Hello,

We sell gifts through department stores and online, and we want a turning jewelry box for the dressing table. Our buyer is someone whose chains are knotted in one drawer and whose earrings have lost their partners. It has to look like a proper present, but it sells at a modest price, so cost matters a great deal. We expect to sell 30,000 a year.

It should hold:
- 12 necklaces, hanging apart
- 25 separate places for small pieces
- 24 rings, which she can take out all together
- 12 pairs of earrings on open show, with drops up to 30 mm
- bangles and watches up to 45 mm high

She also needs a mirror of at least 150 x 90 mm, and the lid must stay open without a hand on it.

Shut, the box must turn a full circle on a shelf 300 mm deep. Our shop bays are 350 mm high, and that includes anything on top. Empty, it may weigh 3 kg at most. She will carry it from room to room in one hand with 1.5 kg of jewelry inside. It must not tip over with the lid up and every drawer or tray half out and filled.

It lives in a dry bedroom, is opened about twice a day, and should last five years.

Our maker is a gift-box factory with panel saws, routers, cutting presses, sewing, gluing and painting. Around it are the usual suppliers: plywood and solid wood, sheet metal, castings, turned parts, plastic moulding and forming, extrusions, glass, textiles, plating, printing and stock hardware.

Please send us a proposal.

Kind regards

**Design reasoning**

## What the brief fixes

Two limits set the outside: a 300 mm turning circle and 350 mm of height. The heaviest load is carrying. At the mass limit, 3 kg of box and 1.5 kg of jewelry weigh 4.5 x 9.81 = 44 N, so I design the handle for 45 N. Each necklace hook gets 2 N. For tipping I put 5 N in the deepest drawer and 3 N in each of four others, 17 N in all.

Twice a day for five years is about 3,650 openings.

## Where each kind of jewelry goes

Drawers face the front, necklaces hang in a shallow bay at each side, and earrings and rings show at the back. Turning the box then has a purpose, because it brings each face round.

| Question | Chosen | Alternative | Why the alternative loses |
|---|---|---|---|
| Necklaces | two side bays, hooks on wall and door | one rear bay, 146 wide | at 28 mm spacing, five hooks a row make 10; a sixth all but touches the walls; the open display is lost |
| Drawer guidance | plain shelves | ball runners, about 10 mm a side | the finest cells shrink from 31.8 to 27.3 mm wide, and it takes 300,000 runners a year |
| Lid fastening | strap and twist lock | magnet | carrying and opening are the same upward pull, and a magnet cannot tell them apart |
| Hinges | glued flexible strips | metal hinges with screws | a 2.5 mm screw in the edge of a 4 mm board leaves 0.75 mm each side |
| Turning | ball turntable | centre pin | with a 2 mm gap, 1.1° of rock brings the end of the case onto the plinth |

The drawer opening is 148 wide. Each bay is 19 mm deep between its velvet faces. Two facing hooks stand out 8.5 mm each, which leaves 2 mm between them. With the doors the box is 211 wide, or 215 over the door tabs.

The height adds up as 16 mm of base and gap, 235 of case and 24 of lid, which makes 275. The handle brings it to 300.

## Six tiers

The lidded well on top holds the ring tray. Its 11 foam rolls make 10 grooves 67 mm long, and each groove takes three rings of 22 mm. Below it are four shallow drawers and one deep one, with 16, 9, 3, 1 and 1 cells.

The deep drawer has 51 mm from its velvet floor to the top of its sides.

## Drawers without runners

A drawer body is 146 wide in the 148 opening, so it has 1 mm a side. The covered front has 0.5 mm. The back board stands only 0.8 mm below the shelf above, and this keeps the drawer from tipping: half out, the front sags about 1 mm. Two foam pads on the walls brake each drawer with an estimated 2 N. The rear wall stops it flush, and it pulls right out after 122 mm.

## Carrying by the lid

The handle sits midway between the hinge strip and the lock, so each takes 22.5 N.

- **Lid panel:** 22.5 N x 72 mm = 1,620 N mm. On a 4 mm board less its two handle recesses, rims ignored, that is about 4 MPa.
- **Hinge strip:** 22.5 / (165 x 0.5) = 0.3 MPa.
- **Strap at the eyelet:** 22.5 / (22 x 2) = 0.5 MPa.
- **Lock pins in the front band:** 22.5 / (2 x 2.5 x 4.4) = 1 MPa in bearing.

Steel backers 24 mm square spread the handle's load under the panel.

The lock head is 13 x 5.5 and passes an eyelet slot of 14 x 7.5. After a quarter turn it laps the slot by (13 − 7.5) / 2 = 2.75 mm at each end. When the load draws the eyelet up against the boss, about 1.7 mm is left at the upper end. A spring pressed 2 mm at about 4.4 N/mm pulls the head into its notches with 9 N, so it stays where it is set.

## Lid and doors that stop by cloth

Imitation leather bridges each hinge outside and velvet bridges it inside. A satin ribbon stops the lid at 100°, past upright, where its own weight holds it open. The ribbon is glued with the lid held at that angle, so no length has to be measured. The doors stop at 110° when their inner cloth is taut, and bought snaps hold them shut.

## Turning in 2 mm

The turntable is 8 mm high. A round recess 5.5 deep in the plinth hides most of it and leaves a 2 mm gap. The recess is 134 across because the turntable's corners reach 132.

## Materials and making

MDF under imitation leather gives the look of wood at a modest price and needs no finishing of edges. Plain MDF suits a dry bedroom. Boards without a cover are painted.

| Pieces | Material | Process at this volume | What it asks of the shape |
|---|---|---|---|
| Floor, plinth, inner walls, bands, doors, lid panel, drawer fronts and backs | MDF | routed | stock thickness, round inside corners |
| Shelves, well floor and divider, rear wall, posts, bay rails, rims, display stile and rail, earring bars, drawer sides and bottoms | MDF | sawn; front posts and earring bars drilled | one section, square ends |
| Covers, bindings, hinge strips, straps, handle, lid pad and top, mirror frame | polyurethane leather | steel-rule die; most are then folded | flat outline, soft folds |
| Liners, hinge cloths | velvet | steel-rule die | flat outline |
| Drawer dividers, ring tray | card | steel-rule die | straight slots or folds |
| Pulls, lock plate and head, eyelet, handle fittings | zinc, brass plated | die casting | draft, one parting |
| Lock and handle backers; eyelet plate | steel; brass | stamping | webs wider than the sheet is thick |
| Hooks, 480,000 a year | glass-filled PBT | injection moulding | even wall, no undercut |
| Ring rolls | foam in velvet | profile cut to length | one section |
| Window panes; base pad; drawer brakes | PET; felt; foam | steel-rule die | flat outline |
| Necklace pockets | velvet | gathered and sewn | flat hems and seams |
| Lock spring | spring steel | coiled | one wire size |

Turntable, snaps, screws, clinch nuts, washer, mirror, elastic, ribbon and thread are bought.

## Closing the box in the right order

1. Build both side bays, but leave them unlined.
2. Lay the left bay in a comb jig, add rear wall, shelves and bands, and close with the right bay.
3. Fit floor, turntable and plinth, then the rear display and the well.
4. Hang the doors, then the lid, and glue the ends of cloths and ribbon into the bare bays.
5. Line the bays over those ends and add their hooks.
6. Slide in the drawers.

Lining the bays earlier would leave the cloth ends in sight.

## Check against the brief

| Target | Verdict |
|---|---|
| 12 necklaces, apart | met: 16, at 28 mm spacing in each row; in one pocket for each four hooks the lower ends of long chains could still touch, so three upright seams part each pocket between its hooks, 12 to sew in each box |
| 25 small places | met: 28 cells in the three divided drawers |
| 24 rings, out together | met: 30 in the lift-out tray |
| 12 pairs on show, 30 mm drops | met for earrings up to 8 mm wide: 16 pairs; 37 mm free under the lowest ledge, 39 under the others. Open for wider ones: they need every second hole, which leaves 8 pairs. How wide they run is still to be asked; for 12 such pairs two more ledges must replace half of the display's ring rolls |
| 45 mm bangles | met: 51 mm |
| Mirror 150 x 90 | met: 166 x 100 visible |
| Lid stays open | met: rests at 100° |
| Turns on a 300 mm shelf | met: 263 mm circle over the tabs |
| 350 mm high | met: 300 with handle |
| 3 kg empty | met: 2.65 kg by estimate |
| Carried with 1.5 kg | not met until each drawer has the catch named below; then to be tested: the lid panel's 4 MPa is low beside the 23 MPa bending strength that EN 622-5 asks of MDF this thin, but the leather and the glued joints need proof |
| Does not tip | met: half out, the drawers' centre is 11 + 61 = 72 mm forward, right over the pad's edge; the rest of the box holds it down |
| Five years' use | to be tested, above all the hinge strips |
| Modest price | not costed: pieces, work and the added catches have to be priced before release, and the price to meet is still to be asked |
| 30,000 a year | processes chosen for it |

The brakes hold 2 N, so a full drawer can slide out if the box is carried tilted forward. It could land on her foot, so before release each drawer needs a catch that does not rely on the brakes, which adds 150,000 catches a year to the cost. It must hold 6.5 N, the weight of the full deep drawer, and let go by a lift or a press, because a magnet or a ball catch gives way to a forward pull, whether that comes from her hand or from the load. How such a catch fits into the 1 mm beside a drawer, or the 1.5 mm between two fronts, has still to be worked out. The model does not yet have these catches.

Weak spots I accept:
- A loaded deep drawer let go far out sags and must be lifted a little to go back.
- The rear display is open to dust.
- The twist lock keeps the lid down but keeps nobody out.

design.py (build123d, millimetres) builds the pieces and their assembly, and ends with product, the parts list, where each made piece names the folder of its shop programs. Its other words: bodies: what moves as one, the first standing still; joins: how the copies of a body hold; joints: a tree, each at 0 in the pose drawn; stops: copies that meet at the end of a range; followers: pushed along until they touch; springs: their two ends; order: each copy with the way it comes from, and how far; show: about six seconds of the product at work; slings: cloth or cord fast to two bodies; bends: pressed aside as the other moves; limbs: a latch, tab or flap that bends as part of its piece; carries: the load of its use; yearly: how many are made in a year; spec: the ratings, loads, sizes and flows of such a product. Part 1 of 2:

FILE: design.py
"""Six-tier jewelry box: MDF boards in imitation leather and velvet, turning on a plinth."""
from math import atan2, cos, degrees, radians, sin, tan

from build123d import *


# Stock
SKIN, VELVET, STRAP_T = 0.5, 1, 2  # imitation leather, lining, doubled leather
THIN, BOARD, THICK = 3, 4, 6  # MDF
HOUSING, REBATE = 2, 1.5  # depth of a joint in thick and in thinner boards
FIT, PLAY = 0.2, 0.5  # room in a glued and in a running fit
TURN_IN = 12  # how far a cover reaches onto the back of its board
SCREW_D, SCREW_HOLE, SCREW_HEAD = 2.5, 3, 5.6  # ISO 10642 M2.5
BOLT_D, BOLT_HOLE, BOLT_HEAD = 3, 3.4, 6.8  # ISO 10642 M3
SINK, PLINTH_SINK = 0.3, 1.5  # how far a screw's head lies under the face of its board
STITCH, STITCH_W, STITCH_T, STITCH_PITCH, STITCH_EDGE = 2.4, 0.5, 0.2, 3.5, 3

LID_OPEN, DOOR_OPEN = 22, 20.5
PULLED = [107, 95, 70, 50, 36]
STRAP_BEND, TAB_BEND = 68, 56  # 90 when fastened

# Case
CASE_W, CASE_D, CASE_H, OPENING = 201, 145, 235, 148
PAD_T, PLINTH_T, GAP = 1, 12, 2
BOTTOM = PAD_T + PLINTH_T + 2 * SKIN + GAP
MIDDLE, TOP = BOTTOM + CASE_H / 2, BOTTOM + CASE_H
CORE_W, CORE_D, CORE_H = CASE_W - 2 * SKIN, CASE_D - 2 * SKIN, CASE_H - 2 * SKIN
WALL_D, WALL_X = CORE_D - 2 * THIN, OPENING / 2 + THICK
SLIT, JOINT = 1, 1.5  # room for the ribbon or the lid's hinge cloth, and for a door's hinge cloth, when shut
POST_W, POST_X = (CORE_W - OPENING) / 2 - SKIN, (CASE_W + OPENING) / 4
REAR_POST_W, RAIL_W = POST_W - JOINT, CORE_W / 2 - WALL_X - SLIT  # a shut door bears on the front post alone
FLOOR_TOP, PITCH, DEEP_PITCH = BOTTOM + SKIN + BOARD, 33, 62
LEVELS = [FLOOR_TOP + THIN] + [FLOOR_TOP + THIN + DEEP_PITCH + i * PITCH for i in range(5)]  # shelves and well floor
GROOVES = [z - (THIN - FIT) / 2 - MIDDLE for z in LEVELS]
BACK_Y, BACK_H = 50, LEVELS[-1] - THIN - FLOOR_TOP
BACK_GROOVE = BACK_Y + (THIN + FIT) / 2
SHELF_W, SHELF_D = OPENING + 2 * HOUSING, BACK_Y + WALL_D / 2  # home in their grooves, the shelves set the opening
HOUSED_W, FLOOR_W = SHELF_W - FIT, OPENING - 2 * FIT
BAND_W, BAND_H = OPENING - 2 * SKIN, 35
BAND_Z = TOP - SKIN - BAND_H / 2
WELL_D, WELL_H = CORE_D - 2 * THICK, TOP - LEVELS[-1] - 3
WELL_INSIDE = WELL_D - 2 * (SKIN + VELVET)

# Swivel: a 4 inch square ball turntable, with M3 clinch nuts pressed into its holes
SWIVEL, SWIVEL_H, SWIVEL_T, SWIVEL_R, SWIVEL_HOLE = 98, 8, 1, 8, 4.2
SWIVEL_HOLES = [(x, y) for x in (-40, 40) for y in (-40, 40)]
RECESS, RECESS_DEPTH = 134, SWIVEL_H - GAP - SKIN  # round, so that the upper nuts pass

# Drawers
BOX_W, BOX_D = OPENING - 4 * PLAY, CORE_D / 2 + BACK_Y
FRONT_GAP, FRONT_DROP, SIDE_GAP, HEADROOM = 1.5, 1.5, 4, 0.8
FRONT_H, DEEP_FRONT_H = (pitch - FRONT_GAP - 2 * SKIN for pitch in (PITCH, DEEP_PITCH))
SIDE_H, DEEP_SIDE_H = (pitch - THIN - SIDE_GAP for pitch in (PITCH, DEEP_PITCH))
END_H, DEEP_END_H = (pitch - THIN - HEADROOM for pitch in (PITCH, DEEP_PITCH))  # a tall back keeps a drawer from tipping
SIDE_L, INSIDE_W, INSIDE_D = BOX_D - 2 * (BOARD - REBATE), BOX_W - 2 * BOARD, BOX_D - 2 * BOARD
GRID_W, GRID_D, GRID_H = INSIDE_W - 2 * VELVET, INSIDE_D - 2 * VELVET, 20
FINE_CELLS, CELLS, NIP = 4, 3, 0.4  # cells along a side of a grid; how far a strip bites into the velvet
BRAKE, BRAKE_Y = (10, 20, 1.5), -60  # pads on the walls, squeezed by a third; they hold a drawer with about 2 N
PULL_PITCH, PULL_LEG, PULL_BAR, PULL_H, PULL_OUT = 25, 4.5, 3.5, 5.5, 10
PULL_HOLES, PULL_TAP = [(-PULL_PITCH / 2, 0), (PULL_PITCH / 2, 0)], 7.5

# Doors and bays
DOOR_DROP = 1  # below the middle of the case, so that a door passes under the open lid
DOOR_H, DOOR_LINER_W, DOOR_LINER_H = CORE_H - 2 * DOOR_DROP, 131, 221
DOOR_STOP = 110  # where its hinge cloth is taut; the open lid would clear it up to 135
WINDOW = WINDOW_W, WINDOW_H, WINDOW_R = 55, 120, 3
ROUTED_WINDOW = WINDOW_W + 2 * SKIN, WINDOW_H + 2 * SKIN, WINDOW_R + SKIN
PANE_LAP, HINGE_LAP, LID_HINGE_W = 8, 16, 165
HOOK_W, HOOK_T, HOOK_R, HOOK_BACK, HOOK_TIP = 5, 2.5, 1.75, 9, 11
PEG_HOLE, HOOK_PEG = 4, 4.5
HOOK_HOLES = [(28 * (i - 1.5), 88.5) for i in range(4)]
POCKET_W, POCKET_HEM, POCKET_OUT, PLEATS, DOOR_POCKET_H, BAY_POCKET_H = 127, 4, 7, 3, 46, 86
POCKET_PITCH = (POCKET_W - POCKET_HEM) / len(HOOK_HOLES)  # upright seams part a pocket between its hooks
ELASTIC_W, SHIRR_R, SHIRR_PITCH = 10, 1.2, 3
TAB = TAB_W, TAB_REACH, TAB_R, _, TAB_LAP = 25, 28, 10, TAB_BEND, 25
SNAP_H, SNAP_FLANGE, SNAP_GROOVE, SNAP_SHANK, SNAP_WEB, SNAP_HOLE = 4, 0.8, 1, 2.8, 0.6, 3
SNAP_HEAD, SNAP_WIRE, SNAP_CATCH = 4, 0.5, 0.08  # the stud's head, the ring's wire, and how far it closes behind the head
SNAP_AT = CASE_W / 2 + BOARD + 2 * SKIN - STRAP_T - POST_X  # from the tab's fold

# Lid
LID_W, LID_H, LID_PAD_T, LID_TOP_T = CORE_W + 2 * (BOARD + 2 * SKIN), 20.5, 1.5, 1
HANDLE_Z = LID_PAD_T + LID_TOP_T
LID_STOP = 100  # where the ribbon is taut
MIRROR_T, FRAME_T, FRAME_W, FRAME_D, FRAME_BORDER = 2, 1, LID_W - 10, CORE_D - 10, 17
RIM_H, RIM_INSIDE = LID_H - BOARD + REBATE, LID_H - BOARD - MIRROR_T - FRAME_T
STRAP = STRAP_W, STRAP_REACH, STRAP_R, _, STRAP_LAP = 44, 55, 21, STRAP_BEND, 25
RIBBON_W, RIBBON_T, RIBBON_LAP, RIBBON_Y, ANCHOR_Y = 9, 0.3, 24, -14, -29  # on the lid and on the case
RIBBON_BED, RIBBON_BED_X = (RIBBON_LAP + 8, RIBBON_W + 3, 3.5), CASE_W / 2 - RIBBON_LAP / 2 + 2  # under the mirror
RIBBON = [  # x, y, z and twist of the hanging loop
    (-100.5, -3, 286, 0), (-101.5, -1, 275, 5), (-103.5, 4, 264, 18), (-105.5, 8, 246, 25), (-105.5, 7, 227, 25), (-103, 0, 209, 15),
    (-99, -9, 201, 5), (-95, -19, 209, 10), (-96, -27, 227, 10)]
HANDLE_W, HANDLE_T, HANDLE_FOOT, HANDLE_SLOPE, HANDLE_R = 18, 3, 18, 42, 68
HANDLE_HOLES = [(-61, 0), (61, 0)]
FITTING_W, FITTING_H, FITTING_POST, FITTING_TIP, FITTING_HEAD = 13, 4, 6, 3.5, (5, 0.6)
BACKER_T, BACKER_DEPTH, HANDLE_BACKER, HANDLE_RECESS = 0.8, 1.6, (24, 24, 3), (26, 26, 3.5)
FITTING_HOLE, FITTING_GRIP = FITTING_POST + FIT, HANDLE_T + HANDLE_Z + BOARD - BACKER_DEPTH  # the post seats on its backer

# Twist lock
LOCK_Z, LOCK_W, LOCK_H, LOCK_T, CORNER_R = TOP - 12, 20, 9, 1, 0.8
HEAD_W, HEAD_H, HEAD_OUT, BOSS_OUT = 13, 5.5, 5, 6.2
DETENT_W, DETENT_H, DETENT_FLANK = 1.8, 0.5, 40  # a ridge under the head and a cross of notches in the boss
STEM_D, STEM_HOLE, STEM_TIP, STEM_HEAD = 3.5, 3.7, 2.5, (3.4, 0.6)
WASHER_D, WASHER_HOLE, WASHER_T = 6, 2.7, 0.5  # ISO 7089 M2.5
SPRING_D, SPRING_WIRE, SPRING_COILS, SPRING_FREE, SPRING_FITTED = 5.2, 0.6, 3, 7, 5  # it presses with 9 N
PIN_D, PIN_HOLE, PIN_HEAD, LOCK_PINS = 2.5, 2.7, (3.8, 0.8), [(-8, 0), (8, 0)]
LOCK_BORE, LOCK_PUNCH, PIN_PUNCH = 8, 7, 3  # holes in the band, and in its cover and the backer
LOCK_BACKER, LOCK_RECESS = (24, 12, 3), (26, 14, 3.5)
LOCK_GRIP = SKIN + THICK - BACKER_DEPTH + BACKER_T
EYE_W, EYE_H, EYE_T, SLOT_W, SLOT_H = 24, 15, 1.5, 14, 7.5
EYE_AT = TOP + LID_H + 2 * SKIN - STRAP_T - LOCK_Z + PLAY  # from the strap's fold
COLLAR = SLOT_W + 1.6, SLOT_H + 1.6
STRAP_SLOT, RIVET_SLOT = (COLLAR[0] + FIT, COLLAR[1] + FIT), (22, 3)
PLATE_T, RIVET_D, RIVET_HOLE, RIVET_HEAD, EYE_RIVETS = 0.3, 1.5, 1.7, (2.3, 0.7), [(-9.7, 0), (9.7, 0)]

# Ring tray and rear display
ROLL_L, ROLL_W, ROLL_H, ROLL_PITCH = 67, 12.5, 16, 11.3  # the rolls press on each other, and grip a ring past its middle
TRAY_ROLLS, PANEL_ROLLS, TRAY_T, TRAY_H, LIFT_H, LIFT_TAB = 11, 8, 1, 30, 26, 16
TRAY_L = TRAY_ROLLS * ROLL_PITCH
DISPLAY_W, DISPLAY_H, DISPLAY_D = OPENING - 2 * VELVET, BACK_H - 2 * VELVET, CORE_D / 2 - BACK_Y - THIN - VELVET
STILE_W = BOARD + 2 * SKIN
BAR_L, BAR_D, BAR_TOP, BAR_PITCH, BAR_HOLE = (DISPLAY_W - STILE_W) / 2, 14, 70, 42, 1.5
BAR_HOLES = [(8 * (i - 3.5), BAR_D / 2 - 3) for i in range(8)]

# Covers and liners: size of the board, thickness, and the legs of the flap at +y, -x, -y and +x
DOOR_COVER = CORE_D, DOOR_H, SKIN, [(BOARD, TURN_IN)] * 4
PLINTH_COVER = CORE_W, CORE_D, SKIN, [(PLINTH_T, TURN_IN)] * 4
FLOOR_COVER = OPENING + 2 * SKIN, CORE_D, SKIN, [(BOARD,), (), (BOARD, THIN), ()]
BAND_COVER = BAND_W, BAND_H, SKIN, [(THICK, 5), (THIN,), (THICK,), (THIN,)]
FRONT_COVER = BOX_W, FRONT_H, SKIN, [(BOARD, 8)] + [(BOARD - REBATE,)] * 3
DEEP_FRONT_COVER = BOX_W, DEEP_FRONT_H, *FRONT_COVER[2:]
LID_COVER = LID_W, CORE_D, SKIN, [(LID_H - SLIT,)] + [(LID_H, BOARD, RIM_INSIDE)] * 3
RAIL_FLAP = POST_W - SLIT, THIN, RAIL_W - 1
BAY_FLAPS = [RAIL_FLAP, (REAR_POST_W, THIN, 6), RAIL_FLAP, (POST_W, THIN, 6)]
BAY_LEG = (RAIL_W - VELVET - SKIN,)
BAY_LINER = WALL_D - 2 * (SKIN + VELVET), CORE_H - 2 * (THIN + SKIN + VELVET), VELVET, [BAY_LEG, BAY_LEG, (), BAY_LEG]
WELL_LINER = OPENING - 2 * VELVET, WELL_INSIDE, VELVET, [(WELL_H,)] * 4
DISPLAY_LINER = DISPLAY_W, DISPLAY_H, VELVET, [(DISPLAY_D - VELVET,)] * 4
DRAWER_LINER = GRID_W, GRID_D, VELVET, [(SIDE_H - THIN - VELVET,)] * 4
DEEP_LINER = GRID_W, GRID_D, VELVET, [(DEEP_SIDE_H - THIN - VELVET,)] * 4
RING_TRAY = ROLL_L, TRAY_L, TRAY_T, [(TRAY_H,)] * 4
STILE_COVER, RAIL_COVER = ((length + 2 * SKIN, BOARD, SKIN, [(DISPLAY_D,), ()] * 2) for length in (DISPLAY_H, BAR_L))

# Bands: width, thickness, and the size and corner radius of what they run round
WINDOW_BINDING = BOARD, SKIN, *WINDOW
TRAY_BINDING = TRAY_H, SKIN, ROLL_L + 2 * TRAY_T, TRAY_L + 2 * TRAY_T, TRAY_T

# Folded strips: each run is a straight, then the angle and the inner radius of a fold
LID_SETBACK, DOOR_SETBACK = (2 * SKIN * tan(radians(a / 2)) for a in (LID_OPEN, DOOR_OPEN))
LID_HINGE = [(HINGE_LAP - LID_SETBACK, LID_OPEN, SKIN), (HINGE_LAP, 0, 0)]  # outer hinge strips
DOOR_HINGE = [(HINGE_LAP - DOOR_SETBACK, DOOR_OPEN, SKIN), (BOARD - DOOR_SETBACK, -90, 2 * SKIN), (TURN_IN, 0, 0)]
BAY_GIRTH = [(side - 2 * SKIN, 90, SKIN) for side in (CORE_D, CORE_H, CORE_D)] + [(CORE_H - 2 * SKIN, 0, 0)]
# The inner half of each hinge is velvet that doubles back in the joint
DOOR_FOLD, LID_FOLD = ((2 * SKIN - off * cos(radians(a))) / sin(radians(a))  # from the hinge line
                       for off, a in [(JOINT - 2 * SKIN, DOOR_OPEN), (SLIT - SKIN, LID_OPEN)])
CLOTH_LAP, LINING_FLAT = 22, THICK - LID_FOLD * cos(radians(LID_OPEN)) + (SLIT - SKIN) * sin(radians(LID_OPEN))
DOOR_CLOTH = [(TURN_IN, 90, 2 * SKIN), (THIN - DOOR_FOLD, DOOR_OPEN - 180, SKIN), (CLOTH_LAP, 0, 0)]
LID_LINING = [(RIM_INSIDE - SLIT - SKIN, -90, SKIN), (BOARD - LID_FOLD, 180 - LID_OPEN, SKIN), (LINING_FLAT, -90, 2 * SKIN),
              (HINGE_LAP, 0, 0)]
LINING_TONGUE = OPENING - 4 * VELVET  # the width that goes on down behind the well's liner
HANDLE = [(HANDLE_FOOT, HANDLE_SLOPE, HANDLE_T), (4, -2 * HANDLE_SLOPE, HANDLE_R), (4, HANDLE_SLOPE, HANDLE_T),
          (HANDLE_FOOT, 0, 0)]
ON_BASE, HANGING = (Align.CENTER, Align.CENTER, Align.MIN), (Align.CENTER, Align.CENTER, Align.MAX)


def board(w, h, t):
    with BuildPart() as part:
        Box(w, h, t, align=ON_BASE)
    return part.part


def pierced(blank, d, places):
    with BuildPart() as part:
        add(blank)
        with Locations(*places):
            Hole(d / 2)
    return part.part


def strip(width, t, runs):
    """A strip that starts on the XY plane along +y; a positive angle folds it up."""
    with BuildPart() as part:
        with BuildSketch(Plane.YZ):
            with BuildLine():
                at, heading = Vector(0, t / 2), Vector(1, 0)
                for straight, angle, radius in runs:
                    run = Line(at, at + heading * straight)
                    if angle:
                        fold = JernArc(run @ 1, heading, radius + t / 2, angle)
                        at, heading = fold @ 1, fold % 1
            trace(line_width=t)
        extrude(amount=width / 2, both=True)
    return part.part


def hoop(w, h, r, gap=FIT):
    """The runs of a band round a rectangle, open in the middle of its first side."""
    end = (w - gap) / 2 - r
    return [(straight, 90, r) for straight in (end, h - 2 * r, w - 2 * r, h - 2 * r)] + [(end, 0, 0)]


def band(width, t, w, h, r, gap=FIT):
    """It stands on edge round the z axis."""
    with BuildPart() as part:
        with Locations(Plane((gap / 2, -h / 2 - t, width / 2), x_dir=UP, z_dir=REAR)):
            add(strip(width, t, hoop(w, h, r, gap)))
    return part.part


def flap_runs(legs, t, lead):
    return [(lead - t, 90, t), *[(leg - 2 * t, 90, t) for leg in legs[:-1]], (legs[-1] - t, 0, 0)]


def flap(length, legs, t, lead, cut=(0, 1)):
    """Leather or velvet folded up round a board's edge on the x axis; it narrows from the second fold on, by default in a mitre."""
    with BuildPart() as part:
        with Locations((0, -lead, -t)):
            add(strip(length - 2 * t, t, flap_runs(legs, t, lead)))
        if legs[1:]:
            end, inner = length / 2 - t, length / 2 - legs[1] - 1.5 * t
            with BuildSketch(Plane.XY.offset(2 * t)):
                Polygon((end, -cut[0] * legs[1]), (inner, -cut[1] * legs[1]), (inner, -legs[1] - 2 * t), (end, -legs[1] - 2 * t), align=None)
                mirror(about=Plane.YZ)
            extrude(amount=legs[0], mode=Mode.SUBTRACT)
    return part.part


def edges_of(w, h):
    """The length and the place of a board's edges at +y, -x, -y and +x."""
    return [(a, Rot(0, 0, 90 * i) * Pos(0, b / 2)) for i, (a, b) in enumerate([(w, h), (h, w)] * 2)]


def wrap(w, h, t, flaps):
    """A cover under a board of w x h that stands on z = 0, or the liner of a tray."""
    with BuildPart() as part:
        with BuildSketch():
            Rectangle(w - 2 * t, h - 2 * t)
        extrude(amount=-t)
        for (length, edge), legs in zip(edges_of(w, h), flaps):
            if legs:
                add(edge * flap(length, legs, t, 2 * t))
    return part.part


def stitches(seam):
    """The places of the stitches along a seam."""
    count = round(seam.length / STITCH_PITCH)
    spots = [(i + 0.5) / count for i in range(count)]
    return [Location(seam @ u, degrees(atan2((seam % u).Y, (seam % u).X))) for u in spots]


def thread(*seams):  # the dashes on the face, and the thread that links them under it
    with BuildPart() as part:
        with BuildSketch(Plane.XY.offset(-STITCH_T)):
            trace(seams, line_width=STITCH_T)
        extrude(amount=-STITCH_T)
        with Locations(*[place for seam in seams for place in stitches(seam)]):
            Box(STITCH, STITCH_W, 2 * STITCH_T)
    return part.part


def backer(outline, d, places):
    with BuildPart() as part:
        with BuildSketch():
            RectangleRounded(*outline)
        extrude(amount=BACKER_T)
    return pierced(part.part, d, places)


# Base
def make_base_pad():  # drawn flat; the felt follows the step of the turn-in
    return board(CORE_W, CORE_D, PAD_T)


def make_plinth():
    with BuildPart() as part:
        Box(CORE_W, CORE_D, PLINTH_T, align=ON_BASE)
        Cylinder(RECESS / 2, RECESS_DEPTH, align=ON_BASE, mode=Mode.SUBTRACT)
        with Locations(Pos(Z=PLINTH_T)), Locations(*SWIVEL_HOLES):
            CounterSinkHole(BOLT_HOLE / 2, BOLT_HEAD / 2 + PLINTH_SINK, counter_sink_angle=90)
    return part.part


def make_plinth_cover():
    with BuildPart() as part:
        add(wrap(*PLINTH_COVER))
        Cylinder(RECESS / 2, SKIN, align=HANGING, mode=Mode.SUBTRACT)
    return part.part


def swivel_plate(race):
    with BuildPart() as part:
        with BuildSketch():
            RectangleRounded(SWIVEL, SWIVEL, SWIVEL_R)
            Circle(race[0][0], mode=Mode.SUBTRACT)
        extrude(amount=SWIVEL_T)
        with BuildSketch(Plane.XZ):
            Polygon(*race, align=None)
        revolve()
        with Locations(*SWIVEL_HOLES):
            Hole(SWIVEL_HOLE / 2)
    return part.part


def make_swivel_base():
    return swivel_plate([(39, 0), (41, 0), (41, 4), (42.5, 4), (42.5, SWIVEL_H - SWIVEL_T), (39, SWIVEL_H - SWIVEL_T)])


def make_swivel_top():
    """Its rim is crimped round the base's race."""
    return swivel_plate([(39, 0), (43.4, 0), (43.4, 5), (41.2, 5), (41.2, 4.2), (42.6, 4.2), (42.6, SWIVEL_T), (39, SWIVEL_T)])


# Case
def make_floor():
    with BuildPart() as part:
        Box(FLOOR_W, CORE_D, BOARD, align=ON_BASE)
        with Locations((0, BACK_GROOVE, BOARD)):
            Box(FLOOR_W, THIN + FIT, 2 * REBATE, mode=Mode.SUBTRACT)
        with Locations(Pos(Z=BOARD)), Locations(*SWIVEL_HOLES):
            CounterSinkHole(BOLT_HOLE / 2, BOLT_HEAD / 2 + SINK, counter_sink_angle=90)
    return part.part


def make_floor_cover():
    return pierced(wrap(*FLOOR_COVER), BOLT_HOLE, SWIVEL_HOLES)


def make_inner_wall(back=BACK_GROOVE):
    with BuildPart() as part:
        Box(WALL_D, CORE_H, THICK, align=ON_BASE)
        with BuildSketch(Plane.XY.offset(THICK)):
            with Locations(*[(0, y) for y in GROOVES]):
                Rectangle(WALL_D, THIN + FIT)
            with Locations((-WALL_D / 2, GROOVES[-1]), (WALL_D / 2, GROOVES[-1])):  # rebates for the bands
                Rectangle(WALL_D - WELL_D, CORE_H, align=(Align.CENTER, Align.MIN))
            with Locations((back, GROOVES[-1])):  # groove for the back wall, which the shelves butt against
                Rectangle(THIN + FIT, CORE_H, align=(Align.CENTER, Align.MAX))
        extrude(amount=-HOUSING, mode=Mode.SUBTRACT)
        with Locations(*HOOK_HOLES):
            Hole(PEG_HOLE / 2)
    return part.part


def make_right_inner_wall():
    return make_inner_wall(-BACK_GROOVE)


def make_drawer_brake():  # foam, drawn as one with its velvet face
    return board(*BRAKE)


def make_front_post():
    return pierced(board(POST_W, CORE_H, THIN), SNAP_HOLE, [(0, 0)])

def make_rear_post():
    return board(REAR_POST_W, CORE_H, THIN)


def make_bay_rail():
    return board(WALL_D, RAIL_W, THIN)

def make_bay_cover():
    """One band round sill, posts and roof, turned in over the rim; the rails' flaps butt between the posts'."""
    flaps = [edge * flap(length, legs, SKIN, THIN, cut)
             for (length, edge), legs, cut in zip(edges_of(CORE_D, CORE_H), BAY_FLAPS, [(0, 0), (1, 1)] * 2)]
    start = Plane((SKIN - CORE_D / 2, -CASE_H / 2, REAR_POST_W / 2), x_dir=(0, 0, 1), z_dir=(0, 1, 0))
    with BuildPart() as part:
        add(flaps[::2])
        split(bisect_by=Plane.XY.offset(SKIN))  # on roof and sill it ends flat over the wall
        add(flaps[1::2])
        add(start.location * strip(REAR_POST_W - 2 * SKIN, SKIN, BAY_GIRTH))
        with BuildSketch(Plane.YZ.offset(CORE_D / 2)), Locations((0, POST_W / 2)):
            Circle(SNAP_HOLE / 2)
        extrude(amount=SKIN, mode=Mode.SUBTRACT)
    return part.part


def make_bay_liner():
    return pierced(wrap(*BAY_LINER), PEG_HOLE, HOOK_HOLES)


def make_shelf():
    return board(SHELF_W, SHELF_D, THIN)


def make_well_floor():
    return board(SHELF_W, WELL_D, THIN)


def make_back_wall():
    return board(HOUSED_W, BACK_H + REBATE, THIN)


def make_rear_band():
    with BuildPart() as part:
        Box(BAND_W, BAND_H, THICK, align=ON_BASE)
        with Locations((0, 0, THIN)):  # tenons
            Box(HOUSED_W, BAND_H, THICK - THIN, align=ON_BASE)
    return part.part


def make_front_band():
    lock = Pos(Y=LOCK_Z - BAND_Z)
    with BuildPart() as part:
        add(make_rear_band())
        with BuildSketch(Plane.XY.offset(THICK)), Locations(lock):
            RectangleRounded(*LOCK_RECESS)
        extrude(amount=-BACKER_DEPTH, mode=Mode.SUBTRACT)
        with Locations(lock):
            Hole(LOCK_BORE / 2)
            with Locations(*LOCK_PINS):
                Hole(PIN_HOLE / 2)
    return part.part


def make_rear_band_cover():
    return wrap(*BAND_COVER)


def make_front_band_cover():
    with BuildPart() as part:
        add(make_rear_band_cover())
        with BuildSketch(), Locations((0, LOCK_Z - BAND_Z)):
            Circle(LOCK_PUNCH / 2)
            with Locations(*LOCK_PINS):
                Circle(PIN_PUNCH / 2)
        extrude(amount=-SKIN, mode=Mode.SUBTRACT)
    return part.part


def make_well_liner():
    return wrap(*WELL_LINER)


def make_well_divider():
    return board(WELL_INSIDE, WELL_H, THIN)


def make_ring_tray():  # card, drawn as one with its black facing
    return wrap(*RING_TRAY)


def make_tray_binding():  # glued round the walls, it closes and ties the corners
    return band(*TRAY_BINDING)


def make_tray_ribbon():  # it runs under the rolls; its two free ends lift the tray
    w = TRAY_L - 2 * RIBBON_T
    return band(RIBBON_W, RIBBON_T, w, LIFT_H - 2 * RIBBON_T, 2 * TRAY_T, w - 2 * LIFT_TAB)


def make_ring_roll():  # foam, drawn as one with its velvet skin
    with BuildPart() as part:
        with BuildSketch(Plane.YZ):
            with Locations((0, ROLL_H - ROLL_W / 2)):
                Circle(ROLL_W / 2)
                Rectangle(ROLL_W, ROLL_W, align=(Align.CENTER, Align.MAX))
            split(bisect_by=Plane.ZX)
        extrude(amount=ROLL_L / 2, both=True)
    return part.part


# Rear display
def make_display_liner():
    return wrap(*DISPLAY_LINER)


def make_display_stile():
    return board(DISPLAY_H, BOARD, DISPLAY_D)


def make_stile_cover():
    return wrap(*STILE_COVER)


def make_display_rail():
    return board(BAR_L, BOARD, DISPLAY_D)


def make_rail_cover():
    return wrap(*RAIL_COVER)


def make_earring_bar():
    """A level ledge: posts and wires drop in from above, and a back is pushed on from below."""
    return pierced(board(BAR_L, BAR_D, THIN), BAR_HOLE, BAR_HOLES)


# Drawers
def make_drawer_back(h=END_H, foot=THIN):
    with BuildPart() as part:
        Box(BOX_W, h, BOARD - REBATE, align=ON_BASE)
        with Locations((0, foot / 2)):  # inside the rebates for sides and bottom
            Box(INSIDE_W, h - foot, BOARD, align=ON_BASE)
    return part.part


def make_drawer_front(h=FRONT_H):
    with BuildPart() as part:
        add(make_drawer_back(h, THIN + FRONT_DROP))
        with Locations(Pos(Z=BOARD)), Locations(*PULL_HOLES):
            CounterSinkHole(SCREW_HOLE / 2, SCREW_HEAD / 2 + SINK, counter_sink_angle=90)
    return part.part


def make_drawer_side(h=SIDE_H):
    return board(SIDE_L, h, BOARD)


def make_drawer_bottom():
    return board(INSIDE_W, SIDE_L, THIN)


def make_front_cover(cover=FRONT_COVER):
    return pierced(wrap(*cover), SCREW_HOLE, PULL_HOLES)


def make_drawer_liner(liner=DRAWER_LINER):
    return wrap(*liner)


def make_deep_back():
    return make_drawer_back(DEEP_END_H)


def make_deep_front():
    return make_drawer_front(DEEP_FRONT_H)


def make_deep_side():
    return make_drawer_side(DEEP_SIDE_H)


def make_deep_front_cover():
    return make_front_cover(DEEP_FRONT_COVER)


def make_deep_liner():
    return make_drawer_liner(DEEP_LINER)


def partitions(length, cells):
    """Where the strips stand that part a length into equal cells."""
    return [(length + THIN) * (i / cells - 0.5) for i in range(1, cells)]


def divider(length, cells):  # velvet-faced card with halving slots
    with BuildPart() as part:
        Box(length + 2 * NIP, GRID_H, THIN)
        for x in partitions(length, cells):
            with Locations((x, GRID_H / 2)):
                Box(THIN, GRID_H, THIN, mode=Mode.SUBTRACT)
    return part.part


def make_fine_cross_divider():
    return divider(GRID_W, FINE_CELLS)


def make_fine_long_divider():
    return divider(GRID_D, FINE_CELLS)


def make_cross_divider():
    return divider(GRID_W, CELLS)


def make_long_divider():
    return divider(GRID_D, CELLS)


def make_plain_divider():
    return divider(GRID_D, 1)


def make_pull(tapped=True):
    with BuildPart() as part:
        with BuildSketch():
            Rectangle(PULL_PITCH + PULL_LEG, PULL_OUT, align=(Align.CENTER, Align.MAX))
            fillet(vertices().group_by(Axis.Y)[0], 2.5)
            Rectangle(PULL_PITCH - PULL_LEG, PULL_OUT - PULL_BAR, align=(Align.CENTER, Align.MAX), mode=Mode.SUBTRACT)
            fillet(vertices().group_by(Axis.Y)[2], 1)
        extrude(amount=PULL_H / 2, both=True)
        rims = [edge for face in faces().filter_by(Axis.Z) for edge in face.edges()]
        fillet([e for e in rims if abs(e.center().X) > PULL_PITCH / 2 + 1 or e.center().Y < 1 - PULL_OUT], 1.8)
        if tapped:
            with Locations(Rot(-90, 0, 0)), Locations(*PULL_HOLES):
                Hole(SCREW_D / 2, PULL_TAP)
    return part.part


# Doors
def windowed(blank, z, t, window=WINDOW):
    with BuildPart() as part:
        add(blank)
        with BuildSketch(Plane.XY.offset(z)):
            RectangleRounded(*window)
        extrude(amount=t, mode=Mode.SUBTRACT)
    return part.part


def make_door():
    return pierced(windowed(board(CORE_D, DOOR_H, BOARD), 0, BOARD, ROUTED_WINDOW), PEG_HOLE, HOOK_HOLES)


def make_window_binding():
    return band(*WINDOW_BINDING)


def make_door_cover():
    return windowed(wrap(*DOOR_COVER), -SKIN, SKIN)


def make_door_liner():
    return pierced(windowed(board(DOOR_LINER_W, DOOR_LINER_H, VELVET), 0, VELVET), PEG_HOLE, HOOK_HOLES)


def make_window_pane():  # trapped between door and liner
    return board(WINDOW_W + 2 * PANE_LAP, WINDOW_H + 2 * PANE_LAP, SKIN)


def make_door_hinge():
    return strip(DOOR_H - 2 * SKIN, SKIN, DOOR_HINGE)


def make_hinge_cloth():
    """Its ends are glued under the liners of bay and door."""
    return strip(DOOR_LINER_H, SKIN, DOOR_CLOTH)


def make_hook():
    with BuildPart() as part:
        with Locations(Pos(Y=PEG_HOLE) * Rot(0, 0, 180)):
            add(strip(HOOK_W, HOOK_T, [(HOOK_BACK, 180, HOOK_R), (HOOK_TIP, 0, 0)]))
        fillet(edges().filter_by(Axis.Z).filter_by_position(Axis.Y, 0, HOOK_TIP), HOOK_W / 2 - 0.1)
        Cylinder((PEG_HOLE - 0.1) / 2, HOOK_PEG, align=HANGING)
    return part.part


def pleats(h):
    """The height and the wavy line of each section of a pocket between two seams, from its foot to its top hem."""
    levels = [(POCKET_HEM, 0, 0), (9, 0.55, 0.3), (17, 0.9, 0.4), (h / 2, 1, 0.45), (h - 19, 0.85, 0.4), (h - 14, 0.5, 0.3),
              (h - ELASTIC_W, 0, 0)]
    step, last = (POCKET_PITCH - POCKET_HEM) / 2 / PLEATS, 2 * PLEATS
    return [(y, [(step * (i - PLEATS), POCKET_OUT * full * (1 - crease * (i % 2 == 0)) * min(i / 3, 1, (last - i) / 3))
                 for i in range(last + 1)]) for y, full, crease in levels]


def pocket(h):
    """Gathered velvet, sewn on at its foot and sides and between the hooks; the elastic pulls its free top hem against the liner."""
    with BuildPart() as pouch:
        for y, folds in pleats(h):
            with BuildSketch(Plane.XZ.offset(-y)):
                with BuildLine():
                    back = Spline(folds)
                    face = Spline([(x, z + SKIN) for x, z in folds])
                    Line(back @ 0, face @ 0)
                    Line(back @ 1, face @ 1)
                make_face()
        loft()
    with BuildPart() as part:
        with GridLocations(POCKET_PITCH, 0, len(HOOK_HOLES), 1):
            add(pouch.part)
        with BuildSketch():  # hems and seams
            Rectangle(POCKET_W, h, align=(Align.CENTER, Align.MIN))
            with Locations((0, POCKET_HEM)), GridLocations(POCKET_PITCH, 0, len(HOOK_HOLES), 1):
                Rectangle(POCKET_PITCH - POCKET_HEM, h - POCKET_HEM - ELASTIC_W, align=(Align.CENTER, Align.MIN), mode=Mode.SUBTRACT)
        extrude(amount=SKIN)
    return part.part


def make_door_pocket():
    return pocket(DOOR_POCKET_H)


def make_bay_pocket():
    return pocket(BAY_POCKET_H)


def make_pocket_elastic():  # sewn on stretched by a fifth; drawn as one with the shirring that it makes
    with BuildPart() as part:
        with BuildSketch(Plane.XZ):
            with GridLocations(SHIRR_PITCH, 0, (POCKET_W - POCKET_HEM) // SHIRR_PITCH, 1):
                Circle(SHIRR_R)
            Rectangle(POCKET_W, 2 * SKIN)
            split(bisect_by=Plane.ZX)
        extrude(amount=ELASTIC_W)
    return part.part


def tongue_seam(width, reach, corner):
    """The line of stitches round the free leg of a tab or strap."""
    x, y = width / 2 - STITCH_EDGE, STITCH_EDGE - reach
    with BuildLine() as seam:
        FilletPolyline((-x, 0), (-x, y), (x, y), (x, 0), radius=corner - STITCH_EDGE)
    return seam.wire()


def tongue(width, reach, corner, bend, lap):
    """Doubled leather, folded about the x axis: the free leg runs along -y, the glued lap follows the fold."""
    with BuildPart() as part:
        with Locations((0, -reach, STRAP_T)):
            add(strip(width, STRAP_T, [(reach, -bend, STRAP_T), (lap, 0, 0)]))
        fillet(edges().filter_by(Axis.Z).group_by(Axis.Y)[0], corner)
    return part.part


def make_door_tab():
    return pierced(tongue(*TAB), SNAP_HOLE, [(0, -SNAP_AT)])


def make_tab_seam():
    return thread(tongue_seam(TAB_W, TAB_REACH, TAB_R))


# A bought 10 mm spring snap
def make_snap_cap():
    with BuildPart() as part:
        with BuildSketch(Plane.XZ):
            with BuildLine():
                Polyline((0, 1.6), (0, -STRAP_T - SNAP_WEB), (SNAP_SHANK / 2, -STRAP_T - SNAP_WEB), (SNAP_SHANK / 2, 0), (5, 0), (5, 0.6))
                TangentArc((0, 1.6), (5, 0.6), tangent=(1, 0))
            make_face()
        revolve()
    return part.part


def make_snap_socket():
    with BuildPart() as part:
        Cylinder(4.5, SNAP_H - SNAP_FLANGE, align=ON_BASE)
        with BuildSketch():
            Circle((SNAP_HEAD + FIT) / 2)
        extrude(amount=SNAP_H - SNAP_FLANGE - SNAP_WEB, mode=Mode.SUBTRACT)
        Hole(SNAP_SHANK / 2)
        with Locations((0, 0, SNAP_GROOVE)):
            Cylinder(SNAP_HEAD / 2 + SNAP_WIRE + 0.05, SNAP_WIRE + 0.1, mode=Mode.SUBTRACT)  # it keeps the ring centred
    return part.part


def make_snap_spring():  # a split ring that closes on the neck of the stud
    with BuildPart() as part:
        Torus((SNAP_HEAD + SNAP_WIRE) / 2 - SNAP_CATCH, SNAP_WIRE / 2, major_angle=320)
    return part.part


def make_snap_stud():
    with BuildPart() as part:
        with BuildSketch(Plane.XZ):
            with BuildLine():
                Polyline((0, 3.2), (0, 1.2), (SNAP_SHANK / 2, 1.2), (SNAP_SHANK / 2, 0), (4.4, 0), (4.4, 0.5), (4.1, SNAP_FLANGE), (1.7, SNAP_FLANGE), (1.7, 1.5), (SNAP_HEAD / 2, 2.1))
                Spline((SNAP_HEAD / 2, 2.1), (1.4, 2.9), (0, 3.2), tangents=[(0, 1), (-1, 0)])
            make_face()
        revolve()
        with BuildSketch(Plane.XY.offset(SNAP_FLANGE)), PolarLocations(3.1, 24):
            Rectangle(1.4, 0.3)
        extrude(amount=-0.2, mode=Mode.SUBTRACT)
    return part.part


def make_snap_post():
    with BuildPart() as part:
        Cylinder(4, SKIN, align=HANGING)
        Cylinder(SNAP_SHANK / 2, THIN + SKIN + 1.2, align=ON_BASE)
    return part.part


# Lid
def make_lid_panel():
    with BuildPart() as part:
        Box(LID_W, CORE_D, BOARD - REBATE, align=ON_BASE)
        Box(LID_W - 2 * BOARD, CORE_D - 2 * BOARD, BOARD, align=ON_BASE)  # inside the rebate for the rims
        with BuildSketch(Plane.XY.offset(BOARD)), Locations(*HANDLE_HOLES):
            RectangleRounded(*HANDLE_RECESS)
        extrude(amount=-BACKER_DEPTH, mode=Mode.SUBTRACT)
        with BuildSketch(Plane.XY.offset(BOARD)), Locations((RIBBON_BED_X, RIBBON_Y)):
            RectangleRounded(*RIBBON_BED)
        extrude(amount=-SKIN, mode=Mode.SUBTRACT)
        with Locations(*HANDLE_HOLES):
            Hole(FITTING_HOLE / 2)
    return part.part


def make_long_rim():
    return board(LID_W, BOARD, RIM_H)


def make_rear_rim():
    return board(LID_W, BOARD, RIM_H - SLIT)


def make_short_rim():
    return board(BOARD, CORE_D - 2 * BOARD, RIM_H)


def make_lid_cover():
    return pierced(wrap(*LID_COVER), FITTING_HOLE, HANDLE_HOLES)


def make_lid_top(t=LID_TOP_T):  # it is glued down over the strap's end; drawn without the swell that this makes
    with BuildPart() as part:
        with BuildSketch():
            RectangleRounded(LID_W, CORE_D, 1)
        extrude(amount=t)
    return pierced(part.part, FITTING_HOLE, HANDLE_HOLES)


def make_lid_pad():  # the ply under the top panel; the strap's end is let into it
    with BuildPart() as part:
        add(make_lid_top(LID_PAD_T))
        with Locations((0, -CASE_D / 2)):
            Box(STRAP_W + FIT, 2 * (STRAP_LAP + FIT), LID_PAD_T, align=ON_BASE, mode=Mode.SUBTRACT)
    return part.part


def make_lid_lining():
    with BuildPart() as part:
        add(strip(FRAME_W, SKIN, [*LID_LINING[:2], (LINING_FLAT, 0, 0)]))
        add(strip(LINING_TONGUE, SKIN, LID_LINING))
    return part.part


def make_lid_hinge():
    return strip(LID_HINGE_W, SKIN, LID_HINGE)


def make_mirror():
    return board(FRAME_W - 2, FRAME_D - 2, MIRROR_T)


def make_mirror_frame():
    with BuildPart() as part:
        Box(FRAME_W, FRAME_D, FRAME_T, align=ON_BASE)
        Box(FRAME_W - 2 * FRAME_BORDER, FRAME_D - 2 * FRAME_BORDER, FRAME_T, align=ON_BASE, mode=Mode.SUBTRACT)
    return part.part


def make_outer_frame_seam(inset=STITCH_EDGE):
    return thread(*Wire.make_rect(FRAME_W - 2 * inset, FRAME_D - 2 * inset).edges())


def make_inner_frame_seam():
    return make_outer_frame_seam(FRAME_BORDER - STITCH_EDGE)

def selvedge(y):
    """An edge of the ribbon: under the mirror, down the rim, round the loop, then behind the bay's liner on roof and wall."""
    rim, bed = CASE_W / 2, BOARD - SKIN
    edge, wall, roof = -WALL_X - RAIL_W, -WALL_X - RIBBON_T, TOP - 2 * SKIN - THIN - RIBBON_T
    upper = FilletPolyline([(LID * Pos(x, RIBBON_Y + y, z)).position
                            for x, z in [(rim - RIBBON_LAP, bed), (rim, bed), (rim, LID_H - RIM_INSIDE)]], radius=1)
    lower = FilletPolyline([(x, ANCHOR_Y + y, z)
                            for x, z in [(edge, roof - THIN), (edge, roof), (wall, roof), (wall, roof - TURN_IN)]], radius=1)
    loop = [Vector(*at) + Vector(0, y).rotate(Axis.Z, twist) for *at, twist in RIBBON]
    slack = Spline(upper @ 1, *loop, lower @ 0, tangents=[upper % 1, lower % 0], tangent_scalars=(1, 1))
    return [*upper.edges(), slack, *lower.edges()]


def make_stay_ribbon():
    runs = [Face.make_surface_from_curves(a, b) for a, b in zip(selvedge(-RIBBON_W / 2), selvedge(RIBBON_W / 2))]
    with BuildPart() as part:
        add(Solid.thicken(Shell(runs), RIBBON_T))
    return part.part


def make_handle():
    arch = Rot(0, 0, -90) * strip(HANDLE_W, HANDLE_T, HANDLE)
    with BuildPart() as part:
        with Locations((-arch.center().X, 0)):
            add(arch)
        with Locations(*HANDLE_HOLES):
            Hole(FITTING_HOLE / 2)
    return part.part


def make_handle_fitting(staked=True):  # riveted through the lid onto a steel backer
    with BuildPart() as part:
        with BuildSketch():
            RectangleRounded(FITTING_W, HANDLE_W + 2, 3)
        extrude(amount=FITTING_H, taper=3)
        fillet(edges().group_by(Axis.Z)[-1], 1.5)
        with BuildSketch():
            Circle(FITTING_POST / 2)
        extrude(amount=FITTING_GRIP, dir=DOWN, taper=1)
        with Locations((0, 0, -FITTING_GRIP)):
            add(rivet(FITTING_TIP, BACKER_T, FITTING_HEAD, staked))
    return part.part


def make_handle_backer():
    return backer(HANDLE_BACKER, FITTING_TIP + FIT, [(0, 0)])


# Twist lock
def make_lock_strap():
    with BuildPart() as part:
        add(tongue(*STRAP))
        with Locations((0, -EYE_AT, 1.5 * STRAP_T)):
            Box(*STRAP_SLOT, STRAP_T, mode=Mode.SUBTRACT)
            Box(*RIVET_SLOT, STRAP_T, mode=Mode.SUBTRACT)
    return part.part


def make_strap_seam():
    return thread(tongue_seam(STRAP_W, STRAP_REACH, STRAP_R))


def rivet(d, grip, head, staked, draft=0.6):
    """A cast pin under z = 0 with its head as set, or as long as it comes from the die."""
    head_d, head_h = head
    with BuildPart() as part:
        with BuildSketch():
            Circle(d / 2)
        tip = d - 2 * grip * tan(radians(draft))
        extrude(amount=grip if staked else grip + head_h * (head_d / tip) ** 2, dir=(0, 0, -1), taper=draft)
        if staked:
            with Locations((0, 0, -grip)):
                Cylinder(head_d / 2, head_h, align=HANGING)
    return part.part


def make_eyelet(staked=True):
    with BuildPart() as part:
        with BuildSketch():
            RectangleRounded(EYE_W, EYE_H, CORNER_R)
        extrude(amount=EYE_T)
        with BuildSketch():  # collar through the strap
            RectangleRounded(*COLLAR, CORNER_R)
        extrude(amount=-STRAP_T)
        fillet(faces().filter_by(Plane.XY).sort_by(Axis.Z)[1].inner_wires()[0].edges(), 0.3)
        with BuildSketch():
            RectangleRounded(SLOT_W, SLOT_H, 0.5)
        extrude(amount=STRAP_T, both=True, mode=Mode.SUBTRACT)
        fillet(edges().group_by(Axis.Z)[-1], 0.5)
        with Locations(*EYE_RIVETS):
            add(rivet(RIVET_D, STRAP_T + PLATE_T, RIVET_HEAD, staked))
    return part.part


def make_eyelet_plate():
    with BuildPart() as part:
        with BuildSketch():
            RectangleRounded(EYE_W, EYE_H, CORNER_R)
            RectangleRounded(SLOT_W + PLAY, SLOT_H + PLAY, 0.5, mode=Mode.SUBTRACT)
            with Locations(*EYE_RIVETS):
                Circle(RIVET_HOLE / 2, mode=Mode.SUBTRACT)
        extrude(amount=PLATE_T)
    return part.part


def detent(length, width):
    """The ridge or notch that holds the lock's head at each quarter turn; it hangs under z = 0, along y."""
    with BuildPart() as part:
        with BuildSketch(Plane.XZ):
            Trapezoid(width, DETENT_H, DETENT_FLANK, rotation=180, align=(Align.CENTER, Align.MIN))
        extrude(amount=length / 2, both=True)
    return part.part


def make_lock_plate(staked=True, drilled=True):
    with BuildPart() as part:
        with BuildSketch():
            RectangleRounded(LOCK_W, LOCK_H, CORNER_R)
        extrude(amount=LOCK_T)
        fillet(edges().group_by(Axis.Z)[-1], 0.4)
        with BuildSketch(Plane.XY.offset(LOCK_T)):
            RectangleRounded(HEAD_W, HEAD_H, CORNER_R)
        extrude(amount=BOSS_OUT - LOCK_T, taper=1)
        with Locations(Pos(Z=BOSS_OUT)), PolarLocations(0, 2, angular_range=180):
            add(detent(HEAD_H + PLAY, DETENT_W + 0.1), mode=Mode.SUBTRACT)
        with Locations(*LOCK_PINS):
            add(rivet(PIN_D, LOCK_GRIP, PIN_HEAD, staked))
        if drilled:
            Hole(STEM_HOLE / 2)
    return part.part


def make_lock_head(staked=True):
    with BuildPart() as part:
        with BuildSketch(Plane.XZ):
            Rectangle(HEAD_W, HEAD_OUT, align=(Align.CENTER, Align.MIN))
            fillet(vertices().group_by(Axis.Y)[-1], 4.5)
        extrude(amount=HEAD_H / 2, both=True)
        fillet([e for e in edges() if abs(e.center().Y) > 1 and e.center().Z > 0.1], 1.5)
        add(detent(HEAD_H - PLAY, DETENT_W))
        Cylinder(STEM_D / 2, BOSS_OUT + SPRING_FITTED, align=HANGING)
        with Locations((0, 0, -BOSS_OUT - SPRING_FITTED)):  # the washer is spin-riveted against this shoulder
            add(rivet(STEM_TIP, WASHER_T, STEM_HEAD, staked, draft=0))
    return part.part


def tube(outer, bore, length):
    with BuildPart() as part:
        Cylinder(outer / 2, length, align=ON_BASE)
        Hole(bore / 2)
    return part.part


def make_lock_spring():
    return tube(SPRING_D, SPRING_D - 2 * SPRING_WIRE, SPRING_FITTED)


def make_lock_backer():
    return pierced(backer(LOCK_BACKER, PIN_HOLE, LOCK_PINS), LOCK_PUNCH, [(0, 0)])


# Standard parts
def make_washer():
    """ISO 7089 M2.5."""
    return tube(WASHER_D, WASHER_HOLE, WASHER_T)


def make_clinch_nut():
    """Self-clinching nut M3."""
    with BuildPart() as part:
        Cylinder(6.3 / 2, 1.5, align=ON_BASE)
        Cylinder(SWIVEL_HOLE / 2, 0.9, align=HANGING)
        Hole(BOLT_D / 2)
    return part.part


def make_screw(d, length):
    """ISO 10642 countersunk screw."""
    with BuildPart() as part:
        Cylinder(d / 2, length, align=HANGING)
        Cone(d / 2, 1.12 * d, 0.62 * d, align=HANGING)
    return part.part


def upright(at, facing):
    """A place whose y axis points up and whose z axis points along facing."""
    return Plane(at, x_dir=Vector(0, 0, 1).cross(Vector(facing)), z_dir=facing).location


def times(piece, places):
    return [place * piece for place in places]


# Places. Pairs are left, right; drawers count from the lowest
UP, DOWN, FRONT, REAR, LEFT, RIGHT = map(Vector, [(0, 0, 1), (0, 0, -1), (0, -1, 0), (0, 1, 0), (-1, 0, 0), (1, 0, 0)])
SIDES, FLIP, ACROSS, ALONG = (-1, 1), Rot(0, 180, 0), Rot(90, 0, 0), Rot(-90, 90, 0)
PLINTH, FLOOR = Pos(Z=BOTTOM - GAP - SKIN) * FLIP, Pos(Z=BOTTOM + SKIN)
SWIVEL_PLATES = Pos(Z=BOTTOM - SWIVEL_H), Pos(Z=BOTTOM) * FLIP
BAYS = [upright((s * (WALL_X + VELVET), 0, MIDDLE), RIGHT * s) for s in SIDES]
BAY_COVERS = [at * Pos(Z=SKIN - VELVET - THICK) * Rot(0, 0, 90 + 90 * s) for s, at in zip(SIDES, BAYS)]
POSTS = [upright((s * POST_X, -CORE_D / 2, MIDDLE), REAR) for s in SIDES]
REAR_POSTS = [upright((s * (POST_X - JOINT / 2), CORE_D / 2, MIDDLE), FRONT) for s in SIDES]
RAILS = [Pos(s * (WALL_X + RAIL_W / 2), 0, z) * Rot(0, 0, 90) for s in SIDES for z in (BOTTOM + SKIN, TOP - SKIN - THIN)]
FRONT_BAND, REAR_BAND = (upright((0, s * CORE_D / 2, BAND_Z), FRONT * s) for s in SIDES)
LOCK = upright((0, -CASE_D / 2, LOCK_Z), FRONT)
WELL = Pos(Z=LEVELS[-1] + VELVET)
TRAY = WELL * Pos(-(DISPLAY_W + THIN) / 4, 0, TRAY_T)
DISPLAY, HALF = upright((0, BACK_Y + THIN + VELVET, FLOOR_TOP + BACK_H / 2), REAR), (BAR_L + STILE_W) / 2
STILE, RAIL = DISPLAY * Pos(Z=DISPLAY_D) * FLIP * Rot(0, 0, 90), DISPLAY * Pos(HALF, 0, DISPLAY_D) * FLIP
PANELS = [DISPLAY * Pos(HALF, s * (DISPLAY_H + STILE_W) / 4) for s in SIDES]
ROLLS = [at * spot for at, count in zip([TRAY, *PANELS], [TRAY_ROLLS, PANEL_ROLLS, PANEL_ROLLS])
         for spot in GridLocations(0, ROLL_PITCH, 1, count)]
BARS = [DISPLAY * Pos(-HALF, BAR_TOP - i * BAR_PITCH, BAR_D / 2) * ACROSS for i in range(4)]
DRAWERS = DEEP, *SHALLOW = [Pos(0, (BOX_D - CORE_D) / 2 - out, z) for out, z in zip(PULLED, LEVELS)]
FRONTS = [at * upright((0, -BOX_D / 2, h / 2 - FRONT_DROP), REAR) for at, h in zip(DRAWERS, [DEEP_FRONT_H] + [FRONT_H] * 4)]
BRAKES = [upright((s * OPENING / 2, BRAKE_Y, z + SIDE_H / 2), LEFT * s) for z in LEVELS[:-1] for s in SIDES]
GRIDS = [at * Pos(Z=THIN + VELVET + GRID_H / 2) for at in DRAWERS]
DOOR_AXES = [(s * CASE_W / 2, CASE_D / 2, MIDDLE - DOOR_DROP) for s in SIDES]
DOORS = [Pos(axis) * Rot(0, 0, s * DOOR_OPEN) * upright((s * (BOARD + SKIN), -CASE_D / 2, 0), LEFT * s)
         for s, axis in zip(SIDES, DOOR_AXES)]
DOOR_HINGES = [upright(axis, REAR) * Rot(0, 0, 90 * s) for s, axis in zip(SIDES, DOOR_AXES)]
DOOR_FACES = [at * Pos(Z=BOARD + VELVET) for at in DOORS]  # the velvet is squeezed over turn-ins and pane
POCKETS = [at * Pos(Y=-DOOR_LINER_H / 2) for at in BAYS + DOOR_FACES]
HEMS = [at * Pos(0, h, SKIN) for at, h in zip(POCKETS, [BAY_POCKET_H] * 2 + [DOOR_POCKET_H] * 2)]
TABS = [at * Pos(s * (CASE_D / 2 + SNAP_H - STRAP_T), DOOR_DROP, STRAP_T - SKIN) * FLIP * Rot(0, 0, -90 * s) * Rot(TAB_BEND, 0, 0)
        for s, at in zip(SIDES, DOORS)]
SOCKETS = [at * Pos(0, -SNAP_AT, STRAP_T + SNAP_FLANGE - SNAP_H) for at in TABS]
LID_AXIS = 0, CASE_D / 2, TOP
LID_TOP = Pos(LID_AXIS) * Rot(-LID_OPEN, 0, 0) * Pos(0, -CASE_D / 2, LID_H + 2 * SKIN)
LID = LID_TOP * Pos(Z=-SKIN) * FLIP
HASP = LID_TOP * Pos(0, -CASE_D / 2, -STRAP_T) * Rot(STRAP_BEND, 0, 0)

if __name__ == "__main__":
    assembly = Compound(children=[
        Pos() * make_base_pad(),  # Base pad-1
        PLINTH * make_plinth(),  # Plinth-1
        PLINTH * make_plinth_cover(),  # Plinth cover-1
        SWIVEL_PLATES[0] * make_swivel_base(),  # Swivel base-1
        SWIVEL_PLATES[1] * make_swivel_top(),  # Swivel top-1
        *times(make_clinch_nut(), [at * Pos(x, y, SWIVEL_T) for at in SWIVEL_PLATES for x, y in SWIVEL_HOLES]),  # Clinch nut
        *times(make_screw(BOLT_D, 8), [PLINTH * Pos(x, y, PLINTH_T - PLINTH_SINK) for x, y in SWIVEL_HOLES]),  # Plinth screw
        *times(make_screw(BOLT_D, 8), [FLOOR * Pos(x, y, BOARD - SINK) for x, y in SWIVEL_HOLES]),  # Floor screw
        FLOOR * make_floor(),  # Floor-1
        FLOOR * make_floor_cover(),  # Floor cover-1
        BAYS[0] * Pos(Z=-VELVET) * FLIP * make_inner_wall(),  # Inner wall-1
        BAYS[1] * Pos(Z=-VELVET) * FLIP * make_right_inner_wall(),  # Right inner wall-1
        *times(make_drawer_brake(), BRAKES),  # Drawer brake
        *times(make_front_post(), POSTS),  # Front post
        *times(make_rear_post(), REAR_POSTS),  # Rear post
        *times(make_bay_rail(), RAILS),  # Bay rail
        *times(make_bay_cover(), BAY_COVERS),  # Bay cover
        *times(make_bay_liner(), BAYS),  # Bay liner
        *times(make_bay_pocket(), POCKETS[:2]),  # Bay pocket
        *times(make_pocket_elastic(), HEMS),  # Pocket elastic
        *times(make_hook(), [at * Pos(x, y) for at in BAYS + DOOR_FACES for x, y in HOOK_HOLES]),  # Hook
        *times(make_snap_stud(), [at * Pos(Z=-SKIN) * FLIP for at in POSTS]),  # Snap stud
        *times(make_snap_post(), [at * Pos(Z=THIN) * FLIP for at in POSTS]),  # Snap post
        *times(make_shelf(), [Pos(0, BACK_Y - SHELF_D / 2, z - THIN) for z in LEVELS[:-1]]),  # Shelf
        Pos(Z=LEVELS[-1] - THIN) * make_well_floor(),  # Well floor-1
        DISPLAY * Pos(0, -REBATE / 2, -VELVET - THIN) * make_back_wall(),  # Back wall-1
        FRONT_BAND * make_front_band(),  # Front band-1
        FRONT_BAND * make_front_band_cover(),  # Front band cover-1
        REAR_BAND * make_rear_band(),  # Rear band-1
        REAR_BAND * make_rear_band_cover(),  # Rear band cover-1
